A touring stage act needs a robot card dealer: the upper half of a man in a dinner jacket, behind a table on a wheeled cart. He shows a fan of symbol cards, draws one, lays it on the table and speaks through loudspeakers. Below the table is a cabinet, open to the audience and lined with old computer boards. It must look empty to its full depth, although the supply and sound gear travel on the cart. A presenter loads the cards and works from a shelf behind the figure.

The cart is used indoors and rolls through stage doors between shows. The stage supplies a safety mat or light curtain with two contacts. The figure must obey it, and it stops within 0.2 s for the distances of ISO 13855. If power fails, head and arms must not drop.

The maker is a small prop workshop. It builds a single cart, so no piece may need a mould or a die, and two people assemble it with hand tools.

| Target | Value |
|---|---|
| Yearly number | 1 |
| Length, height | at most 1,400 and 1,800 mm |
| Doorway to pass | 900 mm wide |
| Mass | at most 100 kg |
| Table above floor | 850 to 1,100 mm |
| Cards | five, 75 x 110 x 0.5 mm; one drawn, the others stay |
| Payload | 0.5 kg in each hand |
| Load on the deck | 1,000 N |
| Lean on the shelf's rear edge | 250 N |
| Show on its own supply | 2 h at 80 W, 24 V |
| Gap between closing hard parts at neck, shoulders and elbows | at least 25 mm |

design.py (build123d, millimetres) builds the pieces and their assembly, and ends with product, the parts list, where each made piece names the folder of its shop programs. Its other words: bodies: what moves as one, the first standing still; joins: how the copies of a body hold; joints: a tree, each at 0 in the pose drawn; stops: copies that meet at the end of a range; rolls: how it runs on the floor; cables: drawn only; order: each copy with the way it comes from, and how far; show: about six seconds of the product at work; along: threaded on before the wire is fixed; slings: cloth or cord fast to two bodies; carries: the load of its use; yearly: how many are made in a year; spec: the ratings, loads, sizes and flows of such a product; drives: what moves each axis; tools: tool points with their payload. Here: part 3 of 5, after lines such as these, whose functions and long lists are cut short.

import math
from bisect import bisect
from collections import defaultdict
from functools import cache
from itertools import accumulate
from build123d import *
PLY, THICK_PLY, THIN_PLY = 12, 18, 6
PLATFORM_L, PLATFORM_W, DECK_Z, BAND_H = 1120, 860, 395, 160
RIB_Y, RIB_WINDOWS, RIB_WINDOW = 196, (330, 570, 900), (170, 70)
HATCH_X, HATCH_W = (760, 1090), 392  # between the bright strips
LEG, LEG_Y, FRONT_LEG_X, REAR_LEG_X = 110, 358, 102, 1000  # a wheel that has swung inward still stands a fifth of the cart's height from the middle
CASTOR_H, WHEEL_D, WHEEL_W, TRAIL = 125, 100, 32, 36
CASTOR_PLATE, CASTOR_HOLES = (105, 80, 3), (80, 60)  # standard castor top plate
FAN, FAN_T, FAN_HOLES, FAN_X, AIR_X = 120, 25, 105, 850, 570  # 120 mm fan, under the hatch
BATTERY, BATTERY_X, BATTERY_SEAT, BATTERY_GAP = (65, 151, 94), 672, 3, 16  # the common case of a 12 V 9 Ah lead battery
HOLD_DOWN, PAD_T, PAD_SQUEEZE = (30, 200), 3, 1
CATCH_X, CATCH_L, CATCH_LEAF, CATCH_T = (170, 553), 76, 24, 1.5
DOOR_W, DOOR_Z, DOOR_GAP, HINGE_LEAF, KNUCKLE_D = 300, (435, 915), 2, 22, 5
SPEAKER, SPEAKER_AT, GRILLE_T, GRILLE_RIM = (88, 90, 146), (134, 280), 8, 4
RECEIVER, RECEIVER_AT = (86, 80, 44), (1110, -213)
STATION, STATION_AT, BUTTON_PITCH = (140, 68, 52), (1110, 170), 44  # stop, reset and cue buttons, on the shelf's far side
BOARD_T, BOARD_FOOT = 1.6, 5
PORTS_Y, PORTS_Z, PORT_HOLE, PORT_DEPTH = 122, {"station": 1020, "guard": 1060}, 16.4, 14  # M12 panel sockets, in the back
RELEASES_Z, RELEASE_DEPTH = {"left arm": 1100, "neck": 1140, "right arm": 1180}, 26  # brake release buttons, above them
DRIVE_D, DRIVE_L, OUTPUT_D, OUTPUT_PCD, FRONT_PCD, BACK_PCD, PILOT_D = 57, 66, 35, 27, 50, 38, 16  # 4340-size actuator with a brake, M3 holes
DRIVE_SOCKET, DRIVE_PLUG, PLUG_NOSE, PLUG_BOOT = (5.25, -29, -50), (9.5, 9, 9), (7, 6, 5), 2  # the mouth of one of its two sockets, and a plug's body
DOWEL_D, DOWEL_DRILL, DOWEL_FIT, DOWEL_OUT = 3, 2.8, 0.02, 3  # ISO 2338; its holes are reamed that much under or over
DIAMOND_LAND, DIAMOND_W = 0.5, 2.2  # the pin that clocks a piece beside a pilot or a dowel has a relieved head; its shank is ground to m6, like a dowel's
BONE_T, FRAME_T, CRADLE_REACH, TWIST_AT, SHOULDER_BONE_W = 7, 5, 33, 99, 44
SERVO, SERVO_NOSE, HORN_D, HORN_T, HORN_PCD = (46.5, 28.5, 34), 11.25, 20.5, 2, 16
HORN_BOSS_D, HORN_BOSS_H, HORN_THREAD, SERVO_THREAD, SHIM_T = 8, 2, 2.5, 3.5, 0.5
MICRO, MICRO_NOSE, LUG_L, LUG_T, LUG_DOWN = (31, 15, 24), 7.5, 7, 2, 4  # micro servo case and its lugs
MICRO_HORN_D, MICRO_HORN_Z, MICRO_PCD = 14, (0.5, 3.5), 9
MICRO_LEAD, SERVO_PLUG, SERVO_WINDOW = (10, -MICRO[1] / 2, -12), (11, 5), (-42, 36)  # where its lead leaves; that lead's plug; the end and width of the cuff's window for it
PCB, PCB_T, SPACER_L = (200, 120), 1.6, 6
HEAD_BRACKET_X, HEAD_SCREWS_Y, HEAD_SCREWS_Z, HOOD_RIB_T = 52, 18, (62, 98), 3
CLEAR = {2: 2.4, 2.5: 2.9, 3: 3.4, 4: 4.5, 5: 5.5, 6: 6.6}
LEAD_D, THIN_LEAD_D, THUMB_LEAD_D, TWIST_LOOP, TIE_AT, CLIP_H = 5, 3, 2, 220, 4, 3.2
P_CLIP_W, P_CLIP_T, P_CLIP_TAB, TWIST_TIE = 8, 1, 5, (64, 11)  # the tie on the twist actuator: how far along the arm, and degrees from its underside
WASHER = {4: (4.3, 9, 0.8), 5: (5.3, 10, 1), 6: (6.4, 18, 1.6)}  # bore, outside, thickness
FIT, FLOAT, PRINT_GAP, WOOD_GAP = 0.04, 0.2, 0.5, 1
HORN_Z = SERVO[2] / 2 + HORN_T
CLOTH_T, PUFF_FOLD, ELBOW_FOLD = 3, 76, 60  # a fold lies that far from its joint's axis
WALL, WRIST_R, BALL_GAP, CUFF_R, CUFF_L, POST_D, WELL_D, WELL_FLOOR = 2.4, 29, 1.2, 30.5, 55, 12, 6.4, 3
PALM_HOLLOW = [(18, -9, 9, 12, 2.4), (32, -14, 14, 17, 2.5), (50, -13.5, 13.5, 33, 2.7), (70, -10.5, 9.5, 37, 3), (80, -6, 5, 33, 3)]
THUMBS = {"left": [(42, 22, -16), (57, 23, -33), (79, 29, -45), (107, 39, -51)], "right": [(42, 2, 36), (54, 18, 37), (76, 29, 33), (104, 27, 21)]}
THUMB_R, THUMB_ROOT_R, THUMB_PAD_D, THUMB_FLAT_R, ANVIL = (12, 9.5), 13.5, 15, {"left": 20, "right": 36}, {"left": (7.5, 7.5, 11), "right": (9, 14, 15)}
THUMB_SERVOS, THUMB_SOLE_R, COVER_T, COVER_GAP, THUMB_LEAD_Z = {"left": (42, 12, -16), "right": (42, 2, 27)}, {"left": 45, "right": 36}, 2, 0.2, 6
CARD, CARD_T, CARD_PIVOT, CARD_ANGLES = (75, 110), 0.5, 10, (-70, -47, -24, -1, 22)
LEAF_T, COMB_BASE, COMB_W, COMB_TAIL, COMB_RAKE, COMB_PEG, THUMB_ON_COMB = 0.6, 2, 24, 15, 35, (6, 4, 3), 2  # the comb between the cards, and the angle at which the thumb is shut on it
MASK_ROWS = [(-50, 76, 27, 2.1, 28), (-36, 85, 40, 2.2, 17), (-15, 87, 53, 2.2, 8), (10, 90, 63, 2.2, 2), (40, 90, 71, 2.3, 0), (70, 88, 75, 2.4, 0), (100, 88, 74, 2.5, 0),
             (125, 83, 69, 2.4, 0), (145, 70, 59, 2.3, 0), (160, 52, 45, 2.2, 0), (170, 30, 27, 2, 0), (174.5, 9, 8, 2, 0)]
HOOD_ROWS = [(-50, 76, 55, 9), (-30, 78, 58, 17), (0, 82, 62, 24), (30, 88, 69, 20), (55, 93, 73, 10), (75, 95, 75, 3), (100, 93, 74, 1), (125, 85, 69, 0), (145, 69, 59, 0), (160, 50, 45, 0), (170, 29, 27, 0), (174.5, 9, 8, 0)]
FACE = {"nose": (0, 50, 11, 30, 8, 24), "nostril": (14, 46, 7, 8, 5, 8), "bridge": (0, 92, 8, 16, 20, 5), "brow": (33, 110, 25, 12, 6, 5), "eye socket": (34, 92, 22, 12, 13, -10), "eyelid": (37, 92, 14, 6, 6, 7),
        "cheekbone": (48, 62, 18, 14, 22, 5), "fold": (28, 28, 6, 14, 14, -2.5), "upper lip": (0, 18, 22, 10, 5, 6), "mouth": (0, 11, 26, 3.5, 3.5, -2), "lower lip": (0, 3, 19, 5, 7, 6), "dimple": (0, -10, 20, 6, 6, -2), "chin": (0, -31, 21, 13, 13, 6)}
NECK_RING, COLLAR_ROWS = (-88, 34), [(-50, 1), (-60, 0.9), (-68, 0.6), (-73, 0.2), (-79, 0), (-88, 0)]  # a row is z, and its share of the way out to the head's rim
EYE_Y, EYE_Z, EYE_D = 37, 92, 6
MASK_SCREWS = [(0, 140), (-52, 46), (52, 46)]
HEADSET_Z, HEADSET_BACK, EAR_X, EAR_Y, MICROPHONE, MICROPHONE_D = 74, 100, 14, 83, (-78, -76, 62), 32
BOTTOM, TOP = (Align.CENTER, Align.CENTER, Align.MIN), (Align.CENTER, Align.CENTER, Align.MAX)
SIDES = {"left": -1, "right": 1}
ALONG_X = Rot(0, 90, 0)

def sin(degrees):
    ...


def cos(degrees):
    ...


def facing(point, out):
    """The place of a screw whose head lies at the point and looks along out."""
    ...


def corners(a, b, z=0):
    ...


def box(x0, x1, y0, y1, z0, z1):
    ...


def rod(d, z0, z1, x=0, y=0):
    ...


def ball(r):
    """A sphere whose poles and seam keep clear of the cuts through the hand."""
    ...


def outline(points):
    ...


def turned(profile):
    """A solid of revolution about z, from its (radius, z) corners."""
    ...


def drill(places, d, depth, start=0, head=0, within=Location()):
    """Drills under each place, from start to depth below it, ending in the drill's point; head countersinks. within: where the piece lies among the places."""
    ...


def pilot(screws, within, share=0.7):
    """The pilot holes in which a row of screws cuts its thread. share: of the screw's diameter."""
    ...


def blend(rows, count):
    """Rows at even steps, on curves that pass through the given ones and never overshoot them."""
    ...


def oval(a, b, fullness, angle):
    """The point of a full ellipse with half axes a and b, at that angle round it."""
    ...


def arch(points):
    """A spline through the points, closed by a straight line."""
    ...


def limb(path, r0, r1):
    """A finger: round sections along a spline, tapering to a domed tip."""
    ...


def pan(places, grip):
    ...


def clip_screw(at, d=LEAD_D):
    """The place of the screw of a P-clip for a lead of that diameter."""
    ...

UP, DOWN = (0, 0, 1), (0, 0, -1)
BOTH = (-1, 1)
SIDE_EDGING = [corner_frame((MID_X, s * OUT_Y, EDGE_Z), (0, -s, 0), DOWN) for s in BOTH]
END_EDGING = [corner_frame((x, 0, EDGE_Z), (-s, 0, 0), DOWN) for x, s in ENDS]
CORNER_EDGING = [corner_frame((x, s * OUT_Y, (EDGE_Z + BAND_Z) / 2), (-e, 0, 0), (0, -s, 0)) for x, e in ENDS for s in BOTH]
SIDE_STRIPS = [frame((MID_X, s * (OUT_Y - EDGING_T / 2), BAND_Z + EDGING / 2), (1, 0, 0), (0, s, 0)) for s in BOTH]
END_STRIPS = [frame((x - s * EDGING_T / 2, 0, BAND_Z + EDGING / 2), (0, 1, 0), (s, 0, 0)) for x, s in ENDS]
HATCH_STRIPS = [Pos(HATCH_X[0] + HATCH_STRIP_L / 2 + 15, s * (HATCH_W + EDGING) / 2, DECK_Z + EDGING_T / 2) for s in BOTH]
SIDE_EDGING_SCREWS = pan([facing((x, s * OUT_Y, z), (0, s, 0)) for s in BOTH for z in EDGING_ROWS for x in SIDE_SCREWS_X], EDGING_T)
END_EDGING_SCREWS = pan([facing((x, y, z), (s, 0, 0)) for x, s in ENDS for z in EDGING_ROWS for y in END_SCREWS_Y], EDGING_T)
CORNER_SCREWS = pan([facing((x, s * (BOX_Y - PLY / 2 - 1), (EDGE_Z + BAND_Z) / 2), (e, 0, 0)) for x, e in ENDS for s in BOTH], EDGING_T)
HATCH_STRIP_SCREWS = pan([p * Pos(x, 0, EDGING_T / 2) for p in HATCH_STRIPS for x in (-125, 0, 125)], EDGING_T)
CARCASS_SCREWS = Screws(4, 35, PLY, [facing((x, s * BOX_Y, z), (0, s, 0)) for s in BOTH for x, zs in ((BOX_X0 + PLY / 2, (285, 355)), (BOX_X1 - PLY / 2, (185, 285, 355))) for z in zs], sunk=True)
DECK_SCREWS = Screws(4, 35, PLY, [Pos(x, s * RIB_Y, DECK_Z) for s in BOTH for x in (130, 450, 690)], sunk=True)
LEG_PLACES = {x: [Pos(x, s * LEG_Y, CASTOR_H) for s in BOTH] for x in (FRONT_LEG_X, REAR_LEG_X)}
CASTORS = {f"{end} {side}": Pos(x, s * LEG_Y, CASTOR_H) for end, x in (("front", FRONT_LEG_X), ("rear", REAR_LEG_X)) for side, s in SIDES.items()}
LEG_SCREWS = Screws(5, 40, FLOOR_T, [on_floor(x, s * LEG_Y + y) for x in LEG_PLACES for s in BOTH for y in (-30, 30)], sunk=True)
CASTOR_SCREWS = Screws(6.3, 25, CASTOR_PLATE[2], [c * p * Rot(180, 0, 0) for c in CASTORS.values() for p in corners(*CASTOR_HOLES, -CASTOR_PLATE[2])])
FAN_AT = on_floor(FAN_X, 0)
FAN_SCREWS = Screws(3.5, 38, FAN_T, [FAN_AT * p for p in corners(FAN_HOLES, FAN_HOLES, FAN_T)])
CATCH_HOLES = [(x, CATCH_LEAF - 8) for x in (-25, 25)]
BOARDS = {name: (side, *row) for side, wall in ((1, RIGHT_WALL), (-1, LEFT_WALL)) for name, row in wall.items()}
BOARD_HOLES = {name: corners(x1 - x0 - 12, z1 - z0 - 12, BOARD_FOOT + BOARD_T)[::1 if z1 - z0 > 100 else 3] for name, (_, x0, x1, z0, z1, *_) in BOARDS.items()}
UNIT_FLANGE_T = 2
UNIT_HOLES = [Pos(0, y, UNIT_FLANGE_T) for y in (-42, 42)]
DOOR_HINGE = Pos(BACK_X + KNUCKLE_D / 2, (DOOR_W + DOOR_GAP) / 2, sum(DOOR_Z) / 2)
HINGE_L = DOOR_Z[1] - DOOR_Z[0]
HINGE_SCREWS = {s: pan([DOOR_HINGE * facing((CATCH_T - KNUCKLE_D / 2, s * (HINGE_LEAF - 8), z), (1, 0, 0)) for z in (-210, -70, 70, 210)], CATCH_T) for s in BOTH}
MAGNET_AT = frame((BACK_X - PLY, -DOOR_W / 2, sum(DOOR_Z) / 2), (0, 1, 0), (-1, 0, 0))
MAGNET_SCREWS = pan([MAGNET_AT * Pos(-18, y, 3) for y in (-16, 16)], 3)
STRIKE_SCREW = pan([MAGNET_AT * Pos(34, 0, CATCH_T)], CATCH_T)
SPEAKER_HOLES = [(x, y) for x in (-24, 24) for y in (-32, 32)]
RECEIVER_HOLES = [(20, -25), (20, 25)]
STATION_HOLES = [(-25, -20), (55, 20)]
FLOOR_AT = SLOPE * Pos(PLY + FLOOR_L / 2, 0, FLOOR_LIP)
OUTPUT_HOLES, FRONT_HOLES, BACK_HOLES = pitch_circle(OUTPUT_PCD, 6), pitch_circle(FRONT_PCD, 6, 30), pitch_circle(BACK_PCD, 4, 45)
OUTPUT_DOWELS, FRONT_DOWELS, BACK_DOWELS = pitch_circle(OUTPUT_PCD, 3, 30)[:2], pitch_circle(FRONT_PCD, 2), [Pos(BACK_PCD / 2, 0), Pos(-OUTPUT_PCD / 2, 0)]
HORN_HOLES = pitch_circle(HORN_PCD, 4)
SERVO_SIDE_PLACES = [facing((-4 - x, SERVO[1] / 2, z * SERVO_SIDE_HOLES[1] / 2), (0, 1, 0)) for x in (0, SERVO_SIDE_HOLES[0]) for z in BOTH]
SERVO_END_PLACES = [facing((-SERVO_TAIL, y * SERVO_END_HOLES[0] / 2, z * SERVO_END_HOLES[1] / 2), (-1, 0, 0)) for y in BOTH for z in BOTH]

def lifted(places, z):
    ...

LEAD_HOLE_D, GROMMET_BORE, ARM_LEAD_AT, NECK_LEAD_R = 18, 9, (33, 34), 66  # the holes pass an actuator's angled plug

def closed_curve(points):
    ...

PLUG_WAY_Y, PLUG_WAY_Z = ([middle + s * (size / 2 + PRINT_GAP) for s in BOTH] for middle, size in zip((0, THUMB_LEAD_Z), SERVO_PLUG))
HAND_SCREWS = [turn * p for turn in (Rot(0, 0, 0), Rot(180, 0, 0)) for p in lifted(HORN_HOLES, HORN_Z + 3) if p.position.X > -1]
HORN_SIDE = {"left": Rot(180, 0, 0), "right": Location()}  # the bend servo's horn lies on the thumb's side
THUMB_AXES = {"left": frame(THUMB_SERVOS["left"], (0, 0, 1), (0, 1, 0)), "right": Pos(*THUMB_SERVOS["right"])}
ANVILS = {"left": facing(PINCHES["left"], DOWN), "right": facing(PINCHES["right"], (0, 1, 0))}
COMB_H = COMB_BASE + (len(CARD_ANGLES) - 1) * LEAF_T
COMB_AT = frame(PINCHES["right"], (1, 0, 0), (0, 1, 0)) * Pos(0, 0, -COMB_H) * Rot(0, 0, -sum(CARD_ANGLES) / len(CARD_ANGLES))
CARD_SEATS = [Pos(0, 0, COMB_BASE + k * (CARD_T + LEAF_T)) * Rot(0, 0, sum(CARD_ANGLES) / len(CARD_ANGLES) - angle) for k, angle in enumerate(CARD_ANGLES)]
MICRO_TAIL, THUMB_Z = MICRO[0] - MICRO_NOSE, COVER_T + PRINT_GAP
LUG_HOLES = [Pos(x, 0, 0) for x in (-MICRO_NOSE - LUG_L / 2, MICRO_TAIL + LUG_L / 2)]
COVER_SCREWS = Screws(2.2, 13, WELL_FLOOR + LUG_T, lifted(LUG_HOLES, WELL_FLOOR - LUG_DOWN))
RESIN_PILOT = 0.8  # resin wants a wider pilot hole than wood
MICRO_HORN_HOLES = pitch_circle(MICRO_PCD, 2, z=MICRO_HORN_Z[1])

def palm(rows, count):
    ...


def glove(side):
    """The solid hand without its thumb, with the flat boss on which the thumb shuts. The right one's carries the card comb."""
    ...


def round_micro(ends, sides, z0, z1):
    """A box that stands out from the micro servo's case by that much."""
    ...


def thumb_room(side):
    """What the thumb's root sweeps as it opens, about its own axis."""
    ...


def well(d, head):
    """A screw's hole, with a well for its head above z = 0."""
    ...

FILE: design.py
def hand(side):
    """Its heel is two caps of the wrist's ball, which grip the bend servo's horn and idler; the horn's boss slides down a groove to its seat. The thumb's servo lies in the palm.
    Its lead goes down a groove in the pocket's side and out through the heel, plug first. In the right hand that side faces the back, and a channel leads round to the heel."""
    axis, horn, boss, gap = THUMB_AXES[side], HORN_SIDE[side], HORN_BOSS_D / 2 + 0.1, COVER_GAP
    x, y, z = MICRO_LEAD
    with BuildPart() as part:
        add(glove(side))
        add((ball(WRIST_R + BALL_GAP) & box(-40, 40, -40, 40, -HORN_Z - SHIM_T, HORN_Z)).moved(horn), mode=Mode.SUBTRACT)
        add(palm(PALM_HOLLOW, 8) - round_micro(LUG_L + 3.5, 4.5, -MICRO[2] - WALL, 30).moved(axis), mode=Mode.SUBTRACT)
        with Locations(axis):
            add([round_micro(gap, gap, -MICRO[2] - gap, 0), round_micro(LUG_L + gap, gap, -LUG_DOWN - LUG_T, 0), round_micro(LUG_L + 1 + gap, COVER_T + gap, -LUG_DOWN - gap, 30), thumb_room(side)], mode=Mode.SUBTRACT)
            add(box(x - 2.5, x + 2.5, y - COVER_T - gap, y, z - 2.5, 0), mode=Mode.SUBTRACT)
            if side == "right":
                add(box(-2 * MICRO_NOSE, x + 2.5, 2 * y, y + 1, -MICRO[2] - gap, z + 2.5), mode=Mode.SUBTRACT)
        if side == "right":
            add(box(*[s * (size / 2 + gap / 2) for size in COMB_PEG[:2] for s in BOTH], -COMB_PEG[2] - PRINT_GAP, 0).moved(COMB_AT), mode=Mode.SUBTRACT)
        pilot(COVER_SCREWS, axis.inverse(), RESIN_PILOT)
        with Locations(horn):
            add([rod(2 * boss, 0, HORN_Z + HORN_BOSS_H + 0.3), box(-WRIST_R, 0, -boss, boss, 0, HORN_Z + HORN_BOSS_H + 0.3)], mode=Mode.SUBTRACT)
            add(box(20, 36, *PLUG_WAY_Y, *PLUG_WAY_Z), mode=Mode.SUBTRACT)  # passes the lead and its plug
        drill([facing((PALM_HOLLOW[-1][0] - 6, 16, -SIDES[side] * z), (0, 1, 0)) for z in (6, 20)], 3, 14)  # they let the resin drain
        with Locations(*HAND_SCREWS):
            add(well(CLEAR[2], 4.4), mode=Mode.SUBTRACT)
    return part.part


def make_left_hand():
    return hand("left")


def make_right_hand():
    return hand("right")


def palm_cover(side):
    """Makes the glove whole again over the thumb's servo, and clamps its lugs."""
    with BuildPart() as part:
        add(glove(side).moved(THUMB_AXES[side].inverse()))
        add(round_micro(LUG_L + 1, COVER_T, -LUG_DOWN, 30), mode=Mode.INTERSECT)
        add([round_micro(COVER_GAP, COVER_GAP, -LUG_DOWN, COVER_GAP), rod(MICRO_HORN_D + 1, 0, 30), thumb_room(side)], mode=Mode.SUBTRACT)
        with Locations(*COVER_SCREWS.places):
            add(well(2.6, 4.6), mode=Mode.SUBTRACT)
    return part.part


def make_left_palm_cover():
    return palm_cover("left")


def make_right_palm_cover():
    return palm_cover("right")


def pad_place(side):
    """The flat of the thumb, in the thumb's own coordinates."""
    return THUMB_AXES[side].inverse() * ANVILS[side] * Pos(0, 0, PAD_T - PAD_SQUEEZE)


def thumb(side):
    """Built about its axis, and piloted on the micro servo's horn. The servo presses it on with a set torque, so that it follows up as each card is drawn."""
    path, r = [(THUMB_AXES[side].inverse() * Pos(*p)).position for p in THUMBS[side]], THUMB_ROOT_R
    with BuildPart() as part:
        add([limb(path, *THUMB_R), ball(r).moved(Pos(path[0]))])
        add(rod(2 * THUMB_FLAT_R[side], -30, 0).moved(pad_place(side)), mode=Mode.SUBTRACT)
        add(rod(2 * THUMB_SOLE_R[side], -20, THUMB_Z), mode=Mode.SUBTRACT)  # its root is flat where it passes over the palm cover
        add(rod(MICRO_HORN_D + 0.2, 0, MICRO_HORN_Z[1]), mode=Mode.SUBTRACT)
        with Locations(*lifted(MICRO_HORN_HOLES, WELL_FLOOR)):
            add(well(CLEAR[2], 4.4), mode=Mode.SUBTRACT)
    return part.part


def make_left_thumb():
    return thumb("left")


def make_right_thumb():
    return thumb("right")


def make_thumb_pad():
    with BuildPart() as part:
        Cylinder(THUMB_PAD_D / 2, PAD_T, align=TOP)
    return part.part


def make_card_comb():
    """Each card has its own slot, whose back wall sets its angle in the fan; the leaves are raked, so that each leads a card in under the next, which springs up for it.
    The thumb's pad presses on the outer card, and through the leaves on the rest. A card that is drawn rubs on no other card, so its neighbours stay."""
    with BuildPart() as part:
        with BuildSketch():
            SlotCenterPoint((-COMB_TAIL / 2, 0), (0, 0), COMB_W)
        extrude(amount=COMB_H + len(CARD_ANGLES) * CARD_T, taper=COMB_RAKE)
        with Locations(*CARD_SEATS):
            add(box(-CARD_PIVOT - 0.1, CARD[1], -CARD[0] / 2, CARD[0] / 2, 0, CARD_T), mode=Mode.SUBTRACT)
        Box(*COMB_PEG, align=TOP)
    return part.part


def make_card():
    with BuildPart() as part:
        with BuildSketch():
            with Locations((CARD[1] / 2 - CARD_PIVOT, 0)):
                RectangleRounded(CARD[1], CARD[0], 4)
        extrude(amount=CARD_T)
    return part.part


def relief(y, z):
    """How far the face's features stand out from the plain head."""
    return sum(height * math.exp(-((y - at) / wide) ** 2 - ((z - level) / (up if z > level else down)) ** 2) for middle, level, wide, up, down, height in FACE.values() for at in {-middle, middle})


def hollowed(rows, wall):
    """The rows of the room in a head shell: open below, and stopping short of the crown."""
    if not wall:
        return rows
    inner = [(z - wall * min(1, max(0, (z - 100) / 60)), depth - wall * 1.2, w - wall * 1.1, *rest) for z, depth, w, *rest in rows]
    return [(inner[0][0] - 0.5, *inner[0][1:]), *inner[1:]]

def mask_body(wall=0):
    """The front of the head; with wall, the room in it, which follows the hollows of the face and runs past the rim."""
    sections, across = [], 12 if wall else 22
    for z, depth, w, n, flare in blend(hollowed(MASK_ROWS, wall), 30 if wall else 72):
        points = []
        for k in range(-across, across + 1):
            t = k / across
            x, y = oval(depth, w, n, 90 * t * (0.55 + 0.45 * t * t))
            out = relief(y, z) * min(1, x / 40)
            x += min(out, 0) * 1.2 if wall else out
            points.append((-x if abs(k) < across else 0.8 * bool(wall), y + flare * t ** 5, z))
        sections.append(arch(points))
    return Solid.make_loft(sections)


def hood_body(wall=0):
    sections = []
    for z, depth, w, bulge in blend(hollowed(HOOD_ROWS, wall), 26):
        points = []
        for k in range(-10, 11):
            angle = 90 * sin(k * 6) / sin(60)
            x, y = oval(depth, w, 2.2, angle)
            points.append((x if abs(k) < 10 else -0.8 * bool(wall), y + bulge * sin(angle) * (1 - math.exp(-max(x, 0) / 9)) * 1.15, z))
        sections.append(arch(points))
    return Solid.make_loft(sections)


MASK_SCREW_PLACES = [facing((WELL_FLOOR + 3, y, z), (1, 0, 0)) for y, z in MASK_SCREWS]
HOOD_POSTS = [(s * HEAD_SCREWS_Y, z) for s in BOTH for z in HEAD_SCREWS_Z]
HOOD_SCREWS = [facing((HEAD_BRACKET_X - FRAME_T, y, z), (-1, 0, 0)) for y, z in HOOD_POSTS]


def make_mask():
    with BuildPart() as part:
        add(mask_body())
        add(mask_body(WALL + 0.6), mode=Mode.SUBTRACT)
        skin = mask_body(WALL / 2)
        add([Solid.make_cylinder(POST_D / 2, 100, Plane((0, y, z), z_dir=(-1, 0, 0))) & skin for y, z in MASK_SCREWS])
        drill(MASK_SCREW_PLACES, 2.3, 17, start=5)
        add([Solid.make_cylinder(EYE_D / 2, 70, Plane((-40, s * EYE_Y, EYE_Z), z_dir=(-1, 0, 0))) for s in (-1, 1)], mode=Mode.SUBTRACT)
    return part.part


def make_hood():
    """It hangs on four posts, which ribs tie to each other and to its wall."""
    x, t = HEAD_BRACKET_X + 1, HOOD_RIB_T / 2
    with BuildPart() as part:
        add(hood_body())
        add(hood_body(WALL + 0.6), mode=Mode.SUBTRACT)
        skin = hood_body(WALL / 2)
        add([Solid.make_cylinder(POST_D / 2, 110, Plane((0, y, z), z_dir=(1, 0, 0))) & skin for y, z in MASK_SCREWS])
        posts = [Solid.make_cylinder(POST_D / 2, 60, Plane((HEAD_BRACKET_X, y, z), z_dir=(1, 0, 0))) for y, z in HOOD_POSTS]
        ribs = [*[box(x, 110, -90, 90, z - t, z + t) for z in HEAD_SCREWS_Z], *[box(x, 110, s * HEAD_SCREWS_Y - t, s * HEAD_SCREWS_Y + t, *HEAD_SCREWS_Z) for s in BOTH]]
        add(posts[0].fuse(*posts[1:], *ribs) & skin)
        with Locations(*MASK_SCREW_PLACES):
            add(turned([(0, -7), (1.7, -7), (1.7, 0), (WELL_D / 2 + 0.3, 0), (WELL_D / 2 + 0.3, 110), (0, 110)]), mode=Mode.SUBTRACT)
        drill(HOOD_SCREWS, 2.8, 20, start=2)
        add([Solid.make_cylinder(6, 11, Plane((EAR_X, s * EAR_Y, HEADSET_Z + 3), z_dir=(0, -s, 0))) for s in BOTH])
    return part.part


def make_collar():
    """Knitted cloth that closes the head from below, from its rim to the ring on the neck."""
    (_, chin, jaw, n, flare), (_, nape, w, bulge), r = MASK_ROWS[0], HOOD_ROWS[0], NECK_RING[1]
    front = [(-x, y + flare * t ** 5) for t in (k / 6 for k in range(-6, 6)) for x, y in [oval(chin, jaw, n, 90 * t * (0.55 + 0.45 * t * t))]]
    back = [(x, y + bulge * sin(a) * (a != 90)) for a in range(90, -90, -15) for x, y in [oval(nape, w, 2.2, a)]]
    rim = [Vector(*p) for p in front + back]
    with BuildPart() as part:
        for wall, past, mode in ((0, 0, Mode.ADD), (CLOTH_T, 0.1, Mode.SUBTRACT)):
            rows = blend([(z, share * (chin - r), 0) for z, share in COLLAR_ROWS], 24)
            rows[0][0], rows[-1][0] = rows[0][0] + past, rows[-1][0] - past
            add(Solid.make_loft([closed_curve([p.normalized() * (r + CLOTH_T - wall + (p.length - r - CLOTH_T) * out / (chin - r)) + (0, 0, z) for p in rim]) for z, out, _ in rows]), mode=mode)
    return part.part


# ---------------------------------------------------------------- bought parts

def hexagon(across, z0, z1):
    return Solid.extrude(outline([(across / math.sqrt(3) * cos(a), across / math.sqrt(3) * sin(a), z0) for a in range(0, 360, 60)]), (0, 0, z1 - z0))


def recess(d, top):
    return [box(-d / 2, d / 2, -d / 9, d / 9, top - 0.4 * d, top), box(-d / 9, d / 9, -d / 2, d / 2, top - 0.4 * d, top)]


@cache
def cap_screw(d, length):
    head, key = {2: (3.8, 1.5), 2.5: (4.5, 2), 3: (5.5, 2.5), 4: (7, 3), 5: (8.5, 4), 6: (10, 5)}[d]
    return turned([(0, -length), (d / 2, -length), (d / 2, 0), (head / 2, 0), (head / 2, d), (0, d)]) - hexagon(key, 0.45 * d, d)


@cache
def pan_screw(d, length):
    head, high = 0.95 * d, 0.83 * d
    return turned([(0, -length), (0.1 * d, -length), (d / 2, 0.8 * d - length), (d / 2, 0), (head, 0), (head, 0.48 * d), (0.62 * d, high), (0, high)]).cut(*recess(d, high))


@cache
def wood_screw(d, length):
    return turned([(0, -length), (0.04 * d, -length), (d / 2, 1.2 * d - length), (d / 2, -d / 2), (d, 0), (0, 0)]).cut(*recess(d, 0))


def sunk_screw_m6(length):
    return turned([(0, -length), (3, -length), (3, -3.72), (6.72, 0), (0, 0)]) - hexagon(4, -2.6, 0)


def bolt_m6(length):
    return rod(6, -length, 0) + hexagon(10, 0, 4)


def lock_nut_m6():
    return hexagon(10, 0, 5.2) + rod(9, 5.2, 7) - rod(6, 0, 7)


def nut_m6():
    return hexagon(10, 0, 5.2) - rod(6, 0, 6)


def lock_nut_m4():
    return hexagon(7, 0, 3.2) + rod(6, 3.2, 5) - rod(4, 0, 5)


def wing_nut_m6():
    wings = Solid.extrude(outline([(s * x, -1.2, z) for s in BOTH for x, z in [(5.5, 2.8), (11.4, 7.2), (15, 13.8), (10.2, 15.6), (4, 7.8)][::s]]), (0, 2.4, 0))
    return turned([(0, 0), (6, 0), (4.8, 7.8), (0, 7.8)]) + wings - rod(6, 0, 9)


def ring(bore, outside, width):
    return rod(outside, 0, width) - rod(bore, 0, width)


def spring_pin(d, length):
    """As fitted: free, it is 0.4 larger than its drilled hole."""
    return ring(0.6 * d, d + 0.06, length) - box(0, d, -0.15, 0.15, 0, length)


def dowel_pin(length):
    r = DOWEL_D / 2
    return turned([(0, 0), (r - 0.3, 0), (r, 0.3), (r, length - 0.3), (r - 0.3, length), (0, length)])


def diamond_pin(length):
    """Its head is relieved along x, which points to the pilot or dowel beside it, so that their distance may be 0.1 off."""
    r, head, neck = DOWEL_D / 2, (DOWEL_D - DOWEL_FIT) / 2, length - DOWEL_OUT
    with BuildPart() as part:
        add(turned([(0, 0), (r - 0.3, 0), (r, 0.3), (r, neck), (head, neck), (head, length - 0.3), (head - 0.3, length), (0, length)]))
        with BuildSketch(Plane.XY.offset(neck)):
            Circle(DOWEL_D)
            land, tip = DIAMOND_LAND / 2, DIAMOND_W / 2
            Polygon((tip, 0), (land, r), (-land, r), (-tip, 0), (-land, -r), (land, -r), align=None, mode=Mode.SUBTRACT)
        extrude(amount=DOWEL_OUT, mode=Mode.SUBTRACT)
    return part.part


def bearing_rings(bore, outside, width):
    split = bore + 0.32 * (outside - bore)
    return ring(bore, split, width), ring(split + 0.2, outside, width)


def tapped(places, d, depth):
    add([rod(d, -depth, 0).moved(p) for p in places], mode=Mode.SUBTRACT)


def threads(places, d, depth):
    return [{"male": False, "d": d, "pitch": {2: 0.4, 2.5: 0.45, 3: 0.5, 4: 0.7, 5: 0.8}[d], "from": list(p.position), "to": list((p * Pos(0, 0, -depth)).position)} for p in places]


CASE_HOLES = [*lifted(FRONT_HOLES, -1), *[p * Pos(0, 0, -DRIVE_L) * Rot(180, 0, 0) for p in BACK_HOLES]]
PLUG_SEATS = {s: Pos(s * DRIVE_SOCKET[0], *DRIVE_SOCKET[1:]) * Rot(0, 0, 90 - 90 * s) for s in BOTH}


def make_actuator_case():
    """The output's face lies at z = 0, and the brake at the back. The block on its side has two keyed sockets, in and out, which face the back over a flat."""
    r, (x, y, z), (length, width, _) = DRIVE_D / 2, DRIVE_SOCKET, DRIVE_PLUG
    with BuildPart() as part:
        add(turned([(0, -DRIVE_L), (r - 1, -DRIVE_L), (r, 1 - DRIVE_L), (r, -38), (r - 0.6, -37.5), (r, -37), (r, -19), (r - 0.6, -18.5), (r, -18), (r, -1), (OUTPUT_D / 2 + 0.2, -1), (OUTPUT_D / 2 + 0.2, -8), (0, -8)]))
        add(box(-r, r, -r, y + width / 2, -DRIVE_L, z), mode=Mode.SUBTRACT)
        add(box(-x - length / 2, x + length / 2, y - width / 2, y + width / 2, z, z + 8))
        with Locations(*PLUG_SEATS.values()):
            Box(*PLUG_NOSE, align=BOTTOM, mode=Mode.SUBTRACT)
        tapped(CASE_HOLES, 3, 6.5)
        tapped([*lifted(FRONT_DOWELS, -1), *[p * Pos(0, 0, -DRIVE_L) * Rot(180, 0, 0) for p in BACK_DOWELS]], DOWEL_D + DOWEL_FIT, DOWEL_OUT + 1)
    return part.part


def plug_outlet(angled):
    """Where the lead leaves an actuator's plug, with z along it."""
    return Pos(DRIVE_PLUG[0] / 2, 0, -DRIVE_PLUG[2] / 2) * ALONG_X if angled else Pos(0, 0, -DRIVE_PLUG[2]) * Rot(180, 0, 0)


def drive_plug(angled):
    """It latches in its socket, whose mouth lies at z = 0. Latch and key are left undrawn"""
    with BuildPart() as part:
        Box(*DRIVE_PLUG, align=TOP)
        Box(*PLUG_NOSE, align=BOTTOM)
        add(rod(LEAD_D + 2, 0, PLUG_BOOT).moved(plug_outlet(angled)))
    return part.part


def make_actuator_output():
    with BuildPart() as part:
        Cylinder(OUTPUT_D / 2, 7.9, align=TOP)
        tapped(OUTPUT_HOLES, 3, 6.5)
        tapped(OUTPUT_DOWELS, DOWEL_D + DOWEL_FIT, DOWEL_OUT + 1)
        tapped([Pos()], PILOT_D, 3)
    return part.part


HORN_PLACES = [turn * p for turn in (Rot(0, 0, 0), Rot(180, 0, 0)) for p in lifted(HORN_HOLES, HORN_Z)]


SERVO_SOCKET = (-26, 7, -SERVO[2] / 2)


def make_servo_case():
    """Its two keyed sockets lie side by side in its back."""
    x, y, z = SERVO_SOCKET
    with BuildPart() as part:
        with BuildSketch():
            with Locations((SERVO_NOSE - SERVO[0] / 2, 0)):
                RectangleRounded(SERVO[0], SERVO[1], 3)
            Circle(HORN_D / 2 + 0.1, mode=Mode.SUBTRACT)
        extrude(amount=SERVO[2] / 2, both=True)
        add(rod(HORN_D + 1, -13.9, 13.9) - rod(8.2, -14, 14))
        with Locations((x, y, z), (x, -y, z)):
            Box(*SERVO_PLUG[::-1], 4, align=BOTTOM, mode=Mode.SUBTRACT)
        tapped([*SERVO_SIDE_PLACES, *SERVO_END_PLACES], 2.5, SERVO_THREAD)
    return part.part


def make_servo_horn():
    """Horn and idler, on one shaft. The horn's boss is its pilot."""
    r, top = (HORN_BOSS_D - FIT) / 2, HORN_Z + HORN_BOSS_H
    with BuildPart() as part:
        add([rod(HORN_D, 14, HORN_Z), rod(8, -14, 14), rod(HORN_D, -HORN_Z, -14), turned([(0, HORN_Z), (r, HORN_Z), (r, top - 0.4), (r - 0.4, top), (0, top)])])
        tapped(HORN_PLACES, 2, HORN_THREAD)
    return part.part


def make_micro_case():
    """Its top lies at z = 0, and its lead leaves through the grommet in its side."""
    with BuildPart() as part:
        add([round_micro(0, 0, -MICRO[2], 0), round_micro(LUG_L, 0, -LUG_DOWN - LUG_T, -LUG_DOWN), rod(THUMB_LEAD_D + 1.5, 0, 0.5).moved(facing(MICRO_LEAD, (0, -1, 0)))])
        drill(lifted(LUG_HOLES, -LUG_DOWN), 2.6, LUG_T + 1)
        tapped([Pos()], 5.1, 6.1)
    return part.part


def make_micro_horn():
    with BuildPart() as part:
        add([rod(5, -6, MICRO_HORN_Z[0]), rod(MICRO_HORN_D, *MICRO_HORN_Z)])
        tapped(MICRO_HORN_HOLES, 2, MICRO_HORN_Z[1] - MICRO_HORN_Z[0])
    return part.part


AXLE, TYRE_SEAT = Pos(-TRAIL, 0, WHEEL_D / 2 - CASTOR_H), WHEEL_D - 22


def make_castor_plate():
    t = CASTOR_PLATE[2]
    with BuildPart() as part:
        with BuildSketch():
            RectangleRounded(*CASTOR_PLATE[:2], 8)
            with Locations(*corners(*CASTOR_HOLES)):
                Circle(4, mode=Mode.SUBTRACT)
        extrude(amount=-t)
        add(turned([(0, -t), (27, -t), (32, -t - 3), (32, -t - 7), (0, -t - 7)]))
    return part.part


def castor_fork(lock):
    """The lock's pedal is drawn up, and as one with the fork"""
    x, _, z = AXLE.position
    with BuildPart() as part:
        add(rod(60, -16, -10.1))
        with BuildSketch(Plane.XZ.offset(WHEEL_W / 2 + 1.5), Plane.XZ.offset(-WHEEL_W / 2 - 4)):
            Polygon((-23, -14), (x - 11, z), (x + 9, z - 6), (23, -24), (23, -14), align=None)
            with Locations((x, z)):
                Circle(12)
        extrude(amount=2.5)
        add([rod(8, -22, 22).moved(AXLE * Rot(90, 0, 0)), *[hexagon(13, 18, 24).moved(AXLE * Rot(s * 90, 0, 0)) for s in BOTH]])
        if lock:
            with BuildSketch(Plane.XZ):
                Polygon((-24, -13.5), (-52, -13.5), (-76, -28), (-75, -30.5), (-51, -16), (-24, -16), align=None)
            extrude(amount=13, both=True)
    return part.part


def make_wheel():
    with BuildPart() as part:
        half = [(4.05, WHEEL_W / 2 + 1), (11, WHEEL_W / 2 + 1), (13, 8), (TYRE_SEAT / 2 - 6, 8), (TYRE_SEAT / 2 - 4, WHEEL_W / 2), (TYRE_SEAT / 2, WHEEL_W / 2)]
        add(turned([*half, *[(r, -z) for r, z in half[::-1]]]))
    return part.part


def make_tyre():
    with BuildPart() as part:
        add(rod(WHEEL_D, -WHEEL_W / 2, WHEEL_W / 2) - rod(TYRE_SEAT, -WHEEL_W, WHEEL_W))
        fillet(part.edges().filter_by(GeomType.CIRCLE).filter_by(lambda e: e.radius > TYRE_SEAT / 2 + 1), 7)
    return part.part


def make_fan():
    with BuildPart() as part:
        with BuildSketch():
            RectangleRounded(FAN, FAN, 7)
            Circle(FAN / 2 - 2, mode=Mode.SUBTRACT)
            Circle(21)
            with Locations(*corners(FAN_HOLES, FAN_HOLES)):
                Circle(2.2, mode=Mode.SUBTRACT)
        extrude(amount=FAN_T)
        add([box(0, FAN / 2 - 1, -2, 2, 0, 3).moved(Rot(0, 0, a)) for a in range(0, 360, 90)])
        add([box(19, FAN / 2 - 5, -13, 13, -0.7, 0.7).moved(Rot(0, 0, 360 * k / 7) * Pos(0, 0, 14) * Rot(35, 0, 0)) for k in range(7)])
    return part.part


TERMINALS = [(s * 23, 60, BATTERY[2] + 6) for s in BOTH]


def make_battery():
    with BuildPart() as part:
        with BuildSketch():
            RectangleRounded(*BATTERY[:2], 4)
        extrude(amount=BATTERY[2])
        add([box(x - 3, x + 3, y - 1, y + 1, BATTERY[2], z) for x, y, z in TERMINALS])
    return part.part


def flanged_unit(length, width, height):
    with BuildPart() as part:
        Box(min(length, 60), 96, UNIT_FLANGE_T, align=BOTTOM)
        Box(length, width, height, align=BOTTOM)
        drill(UNIT_HOLES, 4, 4)
    return part.part


def make_catch():
    """A loose-pin hinge, folded square."""
    with BuildPart() as part:
        add([box(-CATCH_L / 2, CATCH_L / 2, 0, CATCH_LEAF, 0, CATCH_T), box(-CATCH_L / 2, CATCH_L / 2, 0, CATCH_T, 0, CATCH_LEAF)])
        add([rod(7, z, z + CATCH_L / 5 - 1).moved(Pos(0, 4, 4) * ALONG_X) for z in (CATCH_L * (k / 5 - 0.5) + 0.5 for k in range(5))])
        add([rod(3, -CATCH_L / 2, CATCH_L / 2 + 9).moved(Pos(0, 4, 4) * ALONG_X), rod(2.8, 4, 22, CATCH_L / 2 + 7, 4)])
        drill([p for x, v in CATCH_HOLES for p in (Pos(x, v, CATCH_T), facing((x, CATCH_T, v), (0, 1, 0)))], 4, 2)
    return part.part


def hinge_leaf(s):
    """One leaf of the continuous hinge; the leaf on the panel has the pin."""
    r, pitch = KNUCKLE_D / 2, HINGE_L / 12
    with BuildPart() as part:
        add(box(-r, CATCH_T - r, s * (r + 0.3), s * HINGE_LEAF, -HINGE_L / 2, HINGE_L / 2))
        for k in range(s > 0, 12, 2):
            z0, z1 = k * pitch - HINGE_L / 2 + 0.1, (k + 1) * pitch - HINGE_L / 2 - 0.1
            add([rod(KNUCKLE_D - 0.1, z0, z1), box(-r, CATCH_T - r, 0, s * (r + 1), z0, z1)])
        add(rod(2.5 if s > 0 else 2.6, -HINGE_L / 2, HINGE_L / 2), mode=Mode.ADD if s > 0 else Mode.SUBTRACT)
        drill(HINGE_SCREWS[s].places, 4, 2, within=DOOR_HINGE)
    return part.part


def make_magnetic_catch():
    with BuildPart() as part:
        add([box(-26, -6, -22, 22, 0, 3), box(-12, 22, -10, 10, CATCH_T, 14)])
        drill(MAGNET_SCREWS.places, 4, 4, within=MAGNET_AT)
    return part.part


def make_strike():
    with BuildPart() as part:
        add(box(4, 42, -9, 9, 0, CATCH_T))
        drill(STRIKE_SCREW.places, 4, 2, within=MAGNET_AT)
    return part.part


def make_shell_corner():
    with BuildPart() as part:
        with BuildSketch():
            RectangleRounded(38, 38, 6)
        extrude(amount=3)
        add(box(4, 17, -14, 14, 3, 9))
        drill([Pos(-6, 0, 3)], 4, 4)
    return part.part


def make_speaker():
    with BuildPart() as part:
        with Locations((GRILLE_T / 2, 0, 0)):
            Box(SPEAKER[0] - GRILLE_T, *SPEAKER[1:], align=BOTTOM)
        fillet(part.edges().filter_by(Axis.X), 7)
        fillet(part.edges().group_by(Axis.X)[0], GRILLE_RIM / 2)
        tapped([facing((x, y, 0), DOWN) for x, y in SPEAKER_HOLES], 5, 10)
    return part.part


def make_speaker_grille():
    """It swells like a cushion inside the case's rim."""
    with BuildPart() as part:
        for rise, inset in ((0, 0), (0.5, 3), (0.85, 11), (1, 24)):
            with BuildSketch(Plane.YZ.offset((1 - rise) * GRILLE_T - SPEAKER[0] / 2)):
                with Locations((0, SPEAKER[2] / 2)):
                    RectangleRounded(SPEAKER[1] - 2 * (GRILLE_RIM + inset), SPEAKER[2] - 2 * (GRILLE_RIM + inset), 6 + inset / 3)
        loft()
    return part.part


def make_receiver():
    with BuildPart() as part:
        Box(*RECEIVER, align=BOTTOM)
        fillet(part.edges().filter_by(Axis.Z), 4)
        add([rod(4, RECEIVER[2], RECEIVER[2] + 20, 20, -12), rod(12, 0, 8).moved(facing((-22, -RECEIVER[1] / 2, 12), (0, -1, 0)))])
        tapped([facing((x, y, 0), DOWN) for x, y in RECEIVER_HOLES], 4, 9)
    return part.part


def make_station():
    with BuildPart() as part:
        Box(*STATION, align=BOTTOM)
        fillet(part.edges().filter_by(Axis.Z), 6)
        add(rod(12, 0, 12).moved(facing((-STATION[0] / 2, 0, 12), (-1, 0, 0))))
        tapped([facing((x, y, 0), DOWN) for x, y in STATION_HOLES], 4, 9)
    return part.part


def make_stop_button():
    """The station's lid lies at z = 0."""
    return turned([(0, 0), (14.5, 0), (14.5, 10), (9, 10), (9, 18), (20, 18), (20, 25), (14, 30), (0, 31)])


def make_push_button():
    return turned([(0, 0), (14.5, 0), (14.5, 10), (12, 10), (12, 9), (0, 9)])


def make_master_switch():
    return turned([(0, -38), (11, -38), (11, 0), (15, 0), (15, 9), (0, 9)]) + box(-14, 14, -3, 3, 9, 24)


def make_panel_socket():
    return turned([(0, -32), (11, -32), (11, 0), (14.5, 0), (14.5, 4), (8, 4), (8, -12), (0, -12)])


def make_release_button():
    return turned([(0, -RELEASE_DEPTH), (11, -RELEASE_DEPTH), (11, 0), (14.5, 0), (14.5, 10), (12, 10), (12, 7), (0, 7)])


def make_port():
    """An M12 panel socket: M16 x 1.5 through the panel, and M12 x 1 for the plug's nut."""
    return turned([(0, -PORT_DEPTH), (8, -PORT_DEPTH), (8, 0), (10, 0), (10, 3), (6, 3), (6, 13), (4.2, 13), (4.2, 5), (0, 5)])


PORT_PLUG_L = 46


def make_port_plug():
    """Moulded on the station's lead; its nut locks it on the socket."""
    return turned([(0, 13), (6, 13), (6, 5), (7.5, 5), (7.5, 18), (6.5, 18), (6.5, 34), (4, PORT_PLUG_L), (0, PORT_PLUG_L)])


def make_panel_nut():
    return ring(22, 30, 6)


def make_grommet():
    """The plate lies between z = 0 and its thickness. It goes on the lead when the plug has passed the hole, by a slit that is left undrawn"""
    r, bore = LEAD_HOLE_D / 2, GROMMET_BORE / 2
    return turned([(bore, -2), (r - 0.8, -2), (r + 0.7, 0), (r, 0), (r, FRAME_T), (r + 1.5, FRAME_T), (r + 1.5, FRAME_T + 1.5), (bore, FRAME_T + 1.5)])


def cable_tie(d, lead):
    """Drawn tight round a shaft along z and a lead on its -y side."""
    with BuildPart() as part:
        for grow, mode in ((0.9, Mode.ADD), (0, Mode.SUBTRACT)):
            big, small, apart = d / 2 + grow, lead / 2 + grow, (d + lead) / 2
            lean = math.degrees(math.asin((big - small) / apart))
            with BuildSketch():
                Circle(big)
                Polygon(*[(s * r * cos(lean), y - r * sin(lean)) for s in BOTH for r, y in [(big, 0), (small, -apart)][::s]], align=None)
                with Locations((0, -apart)):
                    Circle(small)
            extrude(amount=1.8, both=True, mode=mode)
        add(box(-2, 2, d / 2 + 0.4, d / 2 + 4, -2.4, 2.4))
    return part.part


def make_cable_clip():
    """Its pad lies on z = 0, and the lead runs along x."""
    with BuildPart() as part:
        add([box(-7, 7, -7, 7, 0, 1.2), box(-4, 4, -3, 3, 1, CLIP_H + 3)])
        add(rod(THIN_LEAD_D + 0.2, -8, 8).moved(Pos(0, 0, CLIP_H) * ALONG_X), mode=Mode.SUBTRACT)
    return part.part


def in_clip(d):
    """The height of a lead's middle in its P-clip."""
    return d / 2 + P_CLIP_T


def p_clip(d):
    """It stands on z = 0 with its tab toward +y, and squeezes a lead that runs along x."""
    with BuildPart() as part:
        add([rod(2 * in_clip(d), -P_CLIP_W / 2, P_CLIP_W / 2).moved(Pos(0, 0, in_clip(d)) * ALONG_X), box(-P_CLIP_W / 2, P_CLIP_W / 2, 0, d / 2 + P_CLIP_TAB + P_CLIP_W / 2, 0, 2 * P_CLIP_T)])
        add(rod(d, -P_CLIP_W, P_CLIP_W).moved(Pos(0, 0, in_clip(d)) * ALONG_X), mode=Mode.SUBTRACT)
        drill([clip_screw(Location(), d)], 3.8, 2 * P_CLIP_T + 1)
    return part.part


def make_headset():
    """A band round the back of the head, a pad at each ear, and the boom with its foam ball."""
    y = EAR_Y + 3
    band = [(EAR_X, -y), (48, -y + 5), (82, -52), (HEADSET_BACK, 0), (82, 52), (48, y - 5), (EAR_X, y)]
    boom = [(EAR_X, -y, HEADSET_Z + 4), (-25, -y - 4, HEADSET_Z + 3), (-55, -y - 1, MICROPHONE[2] + 2), MICROPHONE]
    with BuildPart() as part:
        for points in ([(a, b, HEADSET_Z) for a, b in band], boom):
            path = Edge.make_spline([Vector(*p) for p in points])
            add(Solid.sweep(Face(Wire.make_circle(1.6, Plane(path @ 0, z_dir=path % 0))), path))
        for s in BOTH:
            with BuildSketch(Plane.XZ.offset(-s * (EAR_Y + 3.5))):
                with Locations((EAR_X, HEADSET_Z + 3)):
                    SlotOverall(30, 13, rotation=90)
            extrude(amount=3.5, both=True)
        with Locations(MICROPHONE):
            Sphere(MICROPHONE_D / 2)
    return part.part


def board_parts(name, parts):
    """The boxes of a board's connectors or chips, in the board's own coordinates."""
    side, x0, x1, z0, z1 = BOARDS[name][:5]
    return [(side * (x - (x0 + x1) / 2), z - k * pitch - (z0 + z1) / 2, length, width, height) for x, z, length, width, height, count, pitch in ((*p, 1, 0)[:7] for p in parts) for k in range(count)]


def small_parts(name):
    """Where the small chips and capacitors stand between the large parts."""
    _, x0, x1, z0, z1, _, pale, dark = BOARDS[name]
    large = board_parts(name, pale + dark)
    spots = [(x + 9 * (j % 2), y) for j, y in enumerate(range(18 - (z1 - z0) // 2, (z1 - z0) // 2 - 14, 21)) for x in range(22 - (x1 - x0) // 2, (x1 - x0) // 2 - 28, 27)]
    return [(x, y) for x, y in spots if all(abs(x - a) > length / 2 + 10 or abs(y - b) > width / 2 + 6 for a, b, length, width, _ in large)]


def scenic_board(name):
    """The board on its nylon feet."""
    _, x0, x1, z0, z1 = BOARDS[name][:5]
    with BuildPart() as part:
        with Locations((0, 0, BOARD_FOOT)):
            Box(x1 - x0, z1 - z0, BOARD_T, align=BOTTOM)
        add([rod(8, -BOARD_T, -BOARD_T - BOARD_FOOT).moved(p) for p in BOARD_HOLES[name]])
        drill(BOARD_HOLES[name], 3.4, 8)
    return part.part


def board_fittings(name, dark):
    """A board's pale connectors and capacitors, or its black slots and chips, each lot as one piece"""
    z, solids = BOARD_FOOT + BOARD_T, []
    for x, y, length, width, height in board_parts(name, BOARDS[name][6 + dark]):
        solid = box(x - length / 2, x + length / 2, y - width / 2, y + width / 2, z, z + height)
        if length > 8 * width:
            solid -= box(x - length / 2 + 3, x + length / 2 - 3, y - 1, y + 1, z + 4, z + height)
        elif not dark and width > 50 and abs(length - width) < 8:
            solid -= box(x - 11, x + 11, y - 11, y + 11, z, z + height)
        solids.append(solid)
    for k, (x, y) in enumerate(small_parts(name)):
        if dark and k % 4:
            solids.append(box(x - 8, x + 8, y - 4, y + 4, z, z + 3))
        elif not dark and not k % 4:
            solids.append(box(x - 4, x + 4, y - 2, y + 2, z, z + 5))
    return Compound(solids)


# ---------------------------------------------------------------- putting it together

places, bodies, joins, joints, drives, cables, slings = defaultdict(list), defaultdict(list), [], [], [], [], []
order = []  # cables are no steps of it; each is laid and plugged in before its ties and covers go on
benches = [order]
FRONT, REAR, LEFT, RIGHT = (-1, 0, 0), (1, 0, 0), (0, -1, 0), (0, 1, 0)
HERE = Location()


def point(at, *p):
    return [round(v, 3) for v in (at * Pos(*p)).position] if p else [round(v, 3) for v in at.position]


def way(at, *d):
    return [round(v, 6) for v in (at * Pos(*d)).position - at.position]


def copy_of(piece, at, body):
    places[piece].append(at)
    bodies[body].append(name := f"{piece}-{len(places[piece])}")
    return name


def step(names, source, travel, first=None):
    """first: a short move that frees it from its place, before the long one."""
    benches[-1].append({"put": names, "path": [list(first), [travel * v for v in source]]} if first else {"put": names, "from": list(source), "travel": travel})


def put(piece, at, source, travel=60, body="cart"):
    """One copy comes from that side to its place."""
    step([name := copy_of(piece, at, body)], source, travel)
    return name


def put_unit(parts, source, travel=60):
    """The parts of one bought unit, each as piece, place and body, go in together."""
    step(names := [copy_of(*part) for part in parts], source, travel)
    return names


def screw(piece, spots, length, body="cart"):
    """Screws go in along their own axes, from that far off; those that lie alike go in one step."""
    rows = defaultdict(list)
    for at in spots:
        rows[tuple(way(at, 0, 0, 1))].append(copy_of(piece, at, body))
    for source, names in rows.items():
        step(names, source, length + 2)


def drive_in(row, body="cart", deep=0):
    screw(row.name, row.places, row.length + deep, body)


def cap(d, length, spots, body="cart", deep=0):
    """Cap screws that have no lock nut get medium threadlocker."""
    screw(f"Cap screw M{d}x{length}", spots, length + deep, body)


def glue(name, *others):
    joins.extend([name, other, "glue"] for other in others)


def begin_group():
    benches.append([])


def end_group(name, source, travel, first=None):
    steps = benches.pop()
    benches[-1].append({"group": name, "steps": steps})
    step(["@" + name], source, travel, first)


def hinge(name, on, moves, at, axis, **more):
    joints.append({"name": name, "type": "hinge", "on": on, "moves": moves, "at": point(at), "axis": way(at, *axis), **more})


def cable(d, *through, finish="black rubber"):
    """A cable along these corners, each given as its body and its place. Every corner is rounded to three diameters or more."""
    spots = [Vector(p) for _, p in through]
    ways = [(b - a).normalized() for a, b in zip(spots, spots[1:])]
    bends = [0, *(math.tan(math.radians(a.get_angle(b)) / 2) + 1e-6 for a, b in zip(ways, ways[1:])), 0]
    room = [(b - a).length / (p + q) for a, b, p, q in zip(spots, spots[1:], bends, bends[1:])]
    rows = [(through[0][0], spots[0], ways[0])]
    for (body, _), spot, before, after, bend, *fits in zip(through[1:], spots[1:], ways, ways[1:], bends[1:], room, room[1:]):
        reach = min(min(fits) * bend, 3.3 * d * max(1, bend))
        apex = spot + (after - before) * reach / (2 + 2 / math.hypot(1, bend))
        rows += [(body, spot - before * reach, before), *[(body, apex, (before + after).normalized())] * (bend > 0.4), (body, spot + after * reach, after)]
    rows.append((through[-1][0], spots[-1], ways[-1]))
    kept = [rows[0], *(row for row, following in zip(rows[1:], rows[2:]) if min((row[1] - other[1]).length for other in (following, rows[0])) > 2), rows[-1]]
    cables.append({"d": d, "finish": finish, "through": [[body, [round(v, 1) for v in spot], [round(v, 3) for v in along]] for body, spot, along in kept]})


def join_cables():
    """The last two are one lead, which bends freely between them."""
    rest = cables.pop()["through"]
    cables[-1]["through"] += rest


def on(body, at, *points):
    return [(body, point(at, *p)) for p in points]


def service_loop(parent, child, at, *marks):
    """The corners of a slack loop round the z axis of at, through marks that are each a radius, an angle and a height."""
    rows = [marks[0]]
    for a, b in zip(marks, marks[1:]):
        count = max(1, round(abs(b[1] - a[1]) / 45))
        rows += [[u + (v - u) * k / count for u, v in zip(a, b)] for k in range(1, count + 1)]
    return [(parent if 2 * k < len(rows) else child, point(at, r * cos(angle), r * sin(angle), z)) for k, (r, angle, z) in enumerate(rows)]


def washers(d, spots, deep=10):
    """Lays a washer at each place, and gives the places on top of them."""
    screw(f"Washer M{d}", spots, deep)
    return lifted(spots, WASHER[d][2])


def clip_to_wood(*spots):
    for at in spots:
        put(f"P-clip {LEAD_D}", at, way(at, *UP), 20)
    drive_in(pan(map(clip_screw, spots), 2 * P_CLIP_T))


def clip_to_metal(at, d, body, spacer=False):
    if spacer:
        put("Spacer", clip_screw(at, d) * Pos(0, 0, -2 * P_CLIP_T - SPACER_L), way(at, *UP), 20, body)
    put(f"P-clip {d}", at, way(at, *UP), 20, body)
    cap(3, 12 if spacer else 8, [clip_screw(at, d)], body)


def through_clip(body, at, *xs, d=LEAD_D):
    """Corners of a lead, that far along the line of its P-clip."""
    return on(body, at, *[(x, 0, in_clip(d)) for x in xs])


def under(spots, depth):
    return [p * Pos(0, 0, -depth) * Rot(180, 0, 0) for p in spots]

def build_platform():
    left = put("Left side", HERE, LEFT)
    floor = put("Floor", FLOOR_AT, RIGHT)
    front, rear = put("Front wall", HERE, FRONT), put("Rear wall", HERE, REAR)
    right = put("Right side", HERE, RIGHT)
    drive_in(CARCASS_SCREWS)
    glue(floor, left, right)
    for piece, x in (("Front leg", FRONT_LEG_X), ("Rear leg", REAR_LEG_X)):
        for at in LEG_PLACES[x]:
            glue(put(piece, at, DOWN), floor)
    drive_in(LEG_SCREWS)
    for name, at in CASTORS.items():
        fork, wheel, axle = f"{name} fork", f"{name} wheel", at * AXLE * Rot(90, 0, 0)
        *_, core, tyre = put_unit([("Castor plate", at, "cart"), ("Locking castor fork" if "rear" in name else "Castor fork", at, fork), ("Castor wheel", axle, wheel), ("Castor tyre", axle, wheel)], DOWN)
        glue(tyre, core)  # bonded by the castor's maker
        hinge(f"{name} swivel", "cart", fork, at, UP)
        hinge(wheel, fork, wheel, at * AXLE, RIGHT)
    drive_in(CASTOR_SCREWS)
    put("Fan", FAN_AT, way(FAN_AT, *UP))
    drive_in(FAN_SCREWS)
    ribs = [put("Rib", Pos(0, s * RIB_Y, 0), UP, 300) for s in BOTH]
    for rib in ribs:
        glue(rib, floor, front, rear)
    begin_group()
    deck, stud = put("Deck", HERE, UP), [Pos(BATTERY_X, 0, DECK_Z)]
    screw("Bolt M6x140", washers(6, under(stud, PLY)), 140)
    screw("Nut M6", stud, 135)
    end_group("deck", UP, 60)
    glue(deck, left, right, front, rear)
    drive_in(DECK_SCREWS)
    for piece, row in (("Side strip", SIDE_STRIPS), ("End strip", END_STRIPS)):
        for at in row:
            put(piece, at, way(at, *UP))
    for piece, row in (("Corner edging", CORNER_EDGING), ("Side edging", SIDE_EDGING), ("End edging", END_EDGING)):
        for at in row:
            put(piece, at, way(at, 0, -0.707107, -0.707107))
    for at in HATCH_STRIPS:
        put("Hatch strip", at, UP)
    for row in (SIDE_EDGING_SCREWS, END_EDGING_SCREWS, CORNER_SCREWS, HATCH_STRIP_SCREWS):
        drive_in(row)
    hatch = put("Hatch", Pos(sum(HATCH_X) / 2, 0, DECK_Z - PLY), UP)
    joins.extend([hatch, rib, "rests"] for rib in ribs)
    return deck
